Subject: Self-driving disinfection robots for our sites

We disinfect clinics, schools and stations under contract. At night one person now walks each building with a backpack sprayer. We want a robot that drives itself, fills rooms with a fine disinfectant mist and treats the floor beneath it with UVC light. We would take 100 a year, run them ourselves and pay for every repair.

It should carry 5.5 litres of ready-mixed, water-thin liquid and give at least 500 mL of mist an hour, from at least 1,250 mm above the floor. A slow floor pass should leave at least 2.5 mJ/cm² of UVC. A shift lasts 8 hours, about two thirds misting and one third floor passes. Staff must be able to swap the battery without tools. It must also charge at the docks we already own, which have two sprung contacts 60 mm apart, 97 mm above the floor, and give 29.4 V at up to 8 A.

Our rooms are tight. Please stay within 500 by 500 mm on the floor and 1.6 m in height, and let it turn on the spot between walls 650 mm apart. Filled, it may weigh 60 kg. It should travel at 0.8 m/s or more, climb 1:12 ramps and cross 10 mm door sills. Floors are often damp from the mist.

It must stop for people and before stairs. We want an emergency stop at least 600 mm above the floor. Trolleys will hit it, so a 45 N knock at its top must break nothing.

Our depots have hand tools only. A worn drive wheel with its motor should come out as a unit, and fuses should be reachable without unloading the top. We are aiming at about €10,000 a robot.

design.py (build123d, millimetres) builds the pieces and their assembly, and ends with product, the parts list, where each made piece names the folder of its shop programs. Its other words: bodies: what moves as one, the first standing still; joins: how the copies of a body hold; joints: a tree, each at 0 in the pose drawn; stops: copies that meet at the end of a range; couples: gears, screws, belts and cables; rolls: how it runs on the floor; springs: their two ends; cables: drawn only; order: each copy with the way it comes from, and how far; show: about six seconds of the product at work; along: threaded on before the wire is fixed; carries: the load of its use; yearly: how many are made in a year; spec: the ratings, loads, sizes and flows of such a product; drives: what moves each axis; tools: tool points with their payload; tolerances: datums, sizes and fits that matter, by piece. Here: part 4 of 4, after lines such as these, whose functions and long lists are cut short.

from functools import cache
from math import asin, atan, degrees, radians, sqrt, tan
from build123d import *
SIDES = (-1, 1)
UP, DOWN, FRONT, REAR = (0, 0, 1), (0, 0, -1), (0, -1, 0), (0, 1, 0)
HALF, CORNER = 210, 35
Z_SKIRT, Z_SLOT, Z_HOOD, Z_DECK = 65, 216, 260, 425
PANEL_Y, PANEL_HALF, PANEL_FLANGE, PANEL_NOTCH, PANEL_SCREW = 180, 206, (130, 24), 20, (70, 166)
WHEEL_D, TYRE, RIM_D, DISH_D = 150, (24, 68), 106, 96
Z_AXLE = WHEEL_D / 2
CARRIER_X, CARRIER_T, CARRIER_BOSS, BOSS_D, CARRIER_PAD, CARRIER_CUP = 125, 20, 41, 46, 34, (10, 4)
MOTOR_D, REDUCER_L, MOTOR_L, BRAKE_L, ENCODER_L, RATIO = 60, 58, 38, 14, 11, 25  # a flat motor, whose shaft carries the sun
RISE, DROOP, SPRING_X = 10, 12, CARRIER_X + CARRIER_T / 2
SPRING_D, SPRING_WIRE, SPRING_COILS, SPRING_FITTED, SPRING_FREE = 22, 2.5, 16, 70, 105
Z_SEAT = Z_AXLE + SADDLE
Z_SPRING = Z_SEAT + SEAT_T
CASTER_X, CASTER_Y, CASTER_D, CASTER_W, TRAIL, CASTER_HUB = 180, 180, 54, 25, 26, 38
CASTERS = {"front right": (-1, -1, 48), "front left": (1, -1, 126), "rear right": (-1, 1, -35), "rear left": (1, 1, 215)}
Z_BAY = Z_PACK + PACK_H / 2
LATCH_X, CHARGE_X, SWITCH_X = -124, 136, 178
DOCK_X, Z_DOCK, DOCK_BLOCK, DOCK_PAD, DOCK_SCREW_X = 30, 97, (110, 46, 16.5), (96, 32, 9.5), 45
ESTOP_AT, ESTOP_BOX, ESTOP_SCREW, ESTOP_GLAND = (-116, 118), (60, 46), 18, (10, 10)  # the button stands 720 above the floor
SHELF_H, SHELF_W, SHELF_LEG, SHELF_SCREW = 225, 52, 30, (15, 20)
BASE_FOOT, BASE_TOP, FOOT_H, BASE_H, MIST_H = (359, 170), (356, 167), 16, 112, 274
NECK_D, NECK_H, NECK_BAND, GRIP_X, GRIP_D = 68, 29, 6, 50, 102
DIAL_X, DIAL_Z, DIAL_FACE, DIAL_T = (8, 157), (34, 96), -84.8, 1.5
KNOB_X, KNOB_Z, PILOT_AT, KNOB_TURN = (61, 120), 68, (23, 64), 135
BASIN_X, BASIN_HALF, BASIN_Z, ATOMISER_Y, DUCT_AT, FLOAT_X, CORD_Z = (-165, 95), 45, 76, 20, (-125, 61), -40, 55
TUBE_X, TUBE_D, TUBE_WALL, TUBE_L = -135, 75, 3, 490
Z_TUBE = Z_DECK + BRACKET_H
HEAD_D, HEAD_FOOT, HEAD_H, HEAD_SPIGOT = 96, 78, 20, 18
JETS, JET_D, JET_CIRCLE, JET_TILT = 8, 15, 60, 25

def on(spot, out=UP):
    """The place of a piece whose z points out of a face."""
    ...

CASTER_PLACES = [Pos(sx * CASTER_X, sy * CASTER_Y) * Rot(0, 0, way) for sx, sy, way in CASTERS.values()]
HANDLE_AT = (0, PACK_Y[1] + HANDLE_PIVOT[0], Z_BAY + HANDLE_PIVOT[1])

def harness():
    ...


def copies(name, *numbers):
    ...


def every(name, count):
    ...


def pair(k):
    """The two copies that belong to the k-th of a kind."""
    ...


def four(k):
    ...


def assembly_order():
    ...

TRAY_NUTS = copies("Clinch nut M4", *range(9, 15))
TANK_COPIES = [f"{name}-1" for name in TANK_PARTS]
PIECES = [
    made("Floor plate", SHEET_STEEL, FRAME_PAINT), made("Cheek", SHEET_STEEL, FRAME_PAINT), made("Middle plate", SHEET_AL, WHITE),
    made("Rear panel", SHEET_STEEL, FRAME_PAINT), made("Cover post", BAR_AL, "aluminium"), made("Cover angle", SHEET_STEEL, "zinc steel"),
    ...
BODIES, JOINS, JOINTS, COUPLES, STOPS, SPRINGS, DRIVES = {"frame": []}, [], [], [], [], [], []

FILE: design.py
for k, (s, side) in enumerate(zip(SIDES, ("right", "left")), 1):
    carrier, axle, centre = f"Wheel carrier-{k}", f"Axle-{k}", [s * (CARRIER_X + sum(TYRE) / 2), 0, Z_AXLE]
    BODIES[f"{side} carrier"] = [carrier, *copies("Guide bush", *four(k)), *copies("Bearing outer ring", *pair(k)), *copies("Motor plug", *pair(k)),
                                 *copies("Reducer screw, thread lock", *four(k)), *copies("Motor screw, thread lock", *four(k)),
                                 *(f"{name}-{k}" for name in ("Spring seat", "Seat screw, thread lock", "Reducer case", "Motor stator", "Brake", "Encoder"))]
    BODIES[f"{side} wheel"] = [axle, *copies("Key", *pair(k)), *copies("Bearing inner ring", *pair(k)),
                               *(f"{name}-{k}" for name in ("Axle spacer", "Wheel hub", "Tyre", "Washer", "Wheel screw, thread lock", "Reducer carrier"))]
    BODIES[f"{side} rotor"] = [f"{name}-{k}" for name in ("Motor rotor", "Reducer sun", "Brake disc", "Encoder magnet")]
    JOINS += [*([f"Guide bush-{n}", carrier, "press"] for n in four(k)), *([f"Bearing inner ring-{n}", axle, "press"] for n in pair(k)),
              [f"Tyre-{k}", f"Wheel hub-{k}", "glue"],
              [f"Reducer sun-{k}", f"Motor rotor-{k}", "press"],  # the motor's maker presses the sun on
              *([f"Clinch nut M5-{n}", f"Cheek-{k}", "press"] for n in pair(k) + pair(k + 3))]
    # The wheel drops below 0 only where the floor dips
    JOINTS += [{"name": f"{side} suspension", "type": "slide", "on": "frame", "moves": f"{side} carrier", "at": [s * SPRING_X, 0, Z_SEAT],
                "axis": UP, "range": [-DROOP, RISE]},
               *({"name": f"{side} {name}", "type": "hinge", "on": f"{side} carrier", "moves": f"{side} {name}", "at": centre, "axis": [1, 0, 0]}
                 for name in ("wheel", "rotor"))]
    COUPLES.append({"follows": f"{side} rotor", "drive": f"{side} wheel", "ratio": RATIO, "between": [f"Reducer sun-{k}", f"Reducer carrier-{k}"], "unit": True})
    STOPS += [{"joint": f"{side} suspension", "at": -DROOP, "between": [carrier, f"Buffer-{2 * k}"]},
              {"joint": f"{side} suspension", "at": RISE, "between": [f"Spring seat-{k}", f"Buffer-{k + 4}"]}]
    SPRINGS.append({"copy": f"Spring-{k}", "from": [f"{side} carrier", [s * SPRING_X, 0, Z_SPRING]], "to": ["frame", [s * SPRING_X, 0, Z_SPRING + SPRING_FITTED]]})
    DRIVES.append({"joint": f"{side} wheel", "by": [f"Motor stator-{k}", f"Motor rotor-{k}"], "rated": 7, "peak": 14, "speed": 720, "brake": True})
for k, (corner, place) in enumerate(zip(CASTERS, CASTER_PLACES), 1):
    wheel = Plane(place * on((TRAIL, 0, CASTER_D / 2), REAR))
    BODIES[f"{corner} fork"], BODIES[f"{corner} caster"] = [f"Caster fork-{k}"], [f"Caster hub-{k}", f"Caster tread-{k}"]
    JOINTS += [{"name": f"{corner} swivel", "type": "hinge", "on": "frame", "moves": f"{corner} fork", "at": [*tuple(place.position)[:2], 60], "axis": UP},
               {"name": f"{corner} caster", "type": "hinge", "on": f"{corner} fork", "moves": f"{corner} caster", "at": tuple(wheel.origin), "axis": tuple(wheel.z_dir)}]
for k, (name, x) in enumerate(zip(("humidity knob", "mist knob"), KNOB_X), 1):
    BODIES[name] = [f"Knob-{k}"]
    JOINTS.append({"name": name, "type": "hinge", "on": "frame", "moves": name, "at": [x, DIAL_FACE, Z_DECK + KNOB_Z], "axis": REAR,
                   "range": [-KNOB_TURN, KNOB_TURN], "holds_by": [f"Potentiometer-{k}", f"Knob-{k}"]})
BODIES.update({"latch": ["Latch wing-1"], "battery": ["Battery-1"], "battery handle": ["Battery handle-1"], "tank": TANK_COPIES, "stop button": ["Emergency stop button-1"]})
JOINTS += [
    {"name": "latch", "type": "hinge", "on": "frame", "moves": "latch", "at": [LATCH_X, PANEL_Y, Z_BAY], "axis": REAR, "range": [0, 90],
     "holds_by": ["Latch body-1", "Latch wing-1"]},
    {"name": "battery", "type": "slide", "on": "frame", "moves": "battery", "at": [0, 0, Z_BAY], "axis": REAR, "range": [0, 305],
     "comes_out": True, "after": {"latch": 90}},
    {"name": "battery handle", "type": "hinge", "on": "battery", "moves": "battery handle", "at": HANDLE_AT, "axis": [1, 0, 0], "range": [0, 90],
     "holds_by": "hand"},
    {"name": "tank", "type": "slide", "on": "frame", "moves": "tank", "at": [GRIP_X, 0, Z_DECK + BASE_H], "axis": UP, "range": [0, 200], "loose": True},
    {"name": "stop button", "type": "slide", "on": "frame", "moves": "stop button", "at": [*ESTOP_AT, Z_DECK + SHELF_H + ESTOP_BOX[1]], "axis": DOWN, "range": [0, 4],
     "holds_by": ["Emergency stop body-1", "Emergency stop button-1"]},
]
JOINS += [
    *([name, "Upper front cover-1", "weld"] for name in ("Slot ceiling-1", *copies("Lug", 1, 2), *every("Seam strap", 2))),
    *([name, "Upper rear cover-1", "weld"] for name in copies("Lug", 3, 4, 5, 6)), *([name, "Slot ceiling-1", "weld"] for name in every("Sensor mount", 2)),
    *([name, "Rear panel-1", "press"] for name in copies("Clinch nut M5", 5, 6)), *([name, "Deck-1", "press"] for name in every("Clinch nut M4", 8)),
    *([name, "Electronics tray-1", "press"] for name in every("Standoff", 6) + TRAY_NUTS + copies("Clinch nut M5", 11, 12, 13, 14)),
    # Grommets snap in behind a second lip
    *([name, "Middle plate-1", "press"] for name in every("Grommet", 5)),
    *([name, "Floor plate-1", "press"] for name in every("Floor grommet", 3)), *([name, "Rear panel-1", "press"] for name in every("Dock grommet", 2)),
    # Gasket and O-rings hold by their squeeze alone, and tube and head pull off by hand
    ["Neck gasket-1", "Tube socket-1", "press"],
    *([name, gripped, "press"] for name, spigot in zip(every("O-ring", 3), ("Tube socket-1", "Tube socket-1", "Spray head-1"))
      for gripped in (spigot, "Mist tube-1")),
]
STRAIGHT = {f"{corner} swivel": 90 - way for corner, (_, _, way) in CASTERS.items()}

product = {
    "name": "UVC disinfection spray robot",
    "yearly": 100,
    "pieces": {name: piece for some in PIECES for name, piece in some.items()},
    "bodies": BODIES,
    "joins": JOINS,
    "joints": JOINTS,
    "couples": COUPLES,
    "stops": STOPS,
    "springs": SPRINGS,
    "drives": DRIVES,
    "rolls": {"along": FRONT, "wheels": [["right wheel", "Tyre-1"], ["left wheel", "Tyre-2"],
                                        *([f"{corner} caster", f"Caster tread-{k}"] for k, corner in enumerate(CASTERS, 1))]},
    "tools": [{"on": "Tank-1", "at": [GRIP_X, 0, Z_DECK + BASE_H], "payload_kg": 5.5}],
    "carries": [{"on": ["Tank-1"], "newtons": 55}],
    "tolerances": {"Dock block": {"datums": [[0, 0, -DOCK_BLOCK[2]]], "features": [{"at": [0, 0, DOCK_PAD[2]], "place": 0.07}]}},
    "cables": harness(),
    "order": assembly_order(),
    "show": [
        {"move": {"humidity knob": 100, "mist knob": 135}, "seconds": 0.8},
        {"light": True, "seconds": 0.4},
        {"move": {"roll": 80, **STRAIGHT}, "seconds": 1},
        {"move": {"roll": 900}, "seconds": 2.2},
        {"move": {"latch": 90, "battery handle": 90}, "seconds": 0.4},
        {"move": {"battery": 180}, "seconds": 0.7},
        {"move": {"battery": 0}, "seconds": 0.7},
        {"move": {"latch": 0, "battery handle": 0}, "seconds": 0.3},
    ],
    "spec": {"grams": 47000, "size": [None, 2 * HALF, Z_TUBE + TUBE_L + HEAD_H], "volts": 25.2, "watts": 95, "run_hours": 8,
             # The 45 N is a knock, for the mast's strength: a steady 22 N at the head lifts two trailing casters, and about 51 N tips the filled robot
             "loads": [{"on": "Spray head-1", "newtons": 45, "way": REAR}, {"joint": "right wheel", "newton_metres": 14}],
             # The blower's air, which carries the mist
             "flows": [{"of": "air", "bar": 0.002, "in": [*DUCT_AT, Z_DECK + BASE_H + 20], "out": [TUBE_X + JET_CIRCLE / 2, 0, Z_TUBE + TUBE_L + HEAD_H - 2], "bore": 12}]},
}
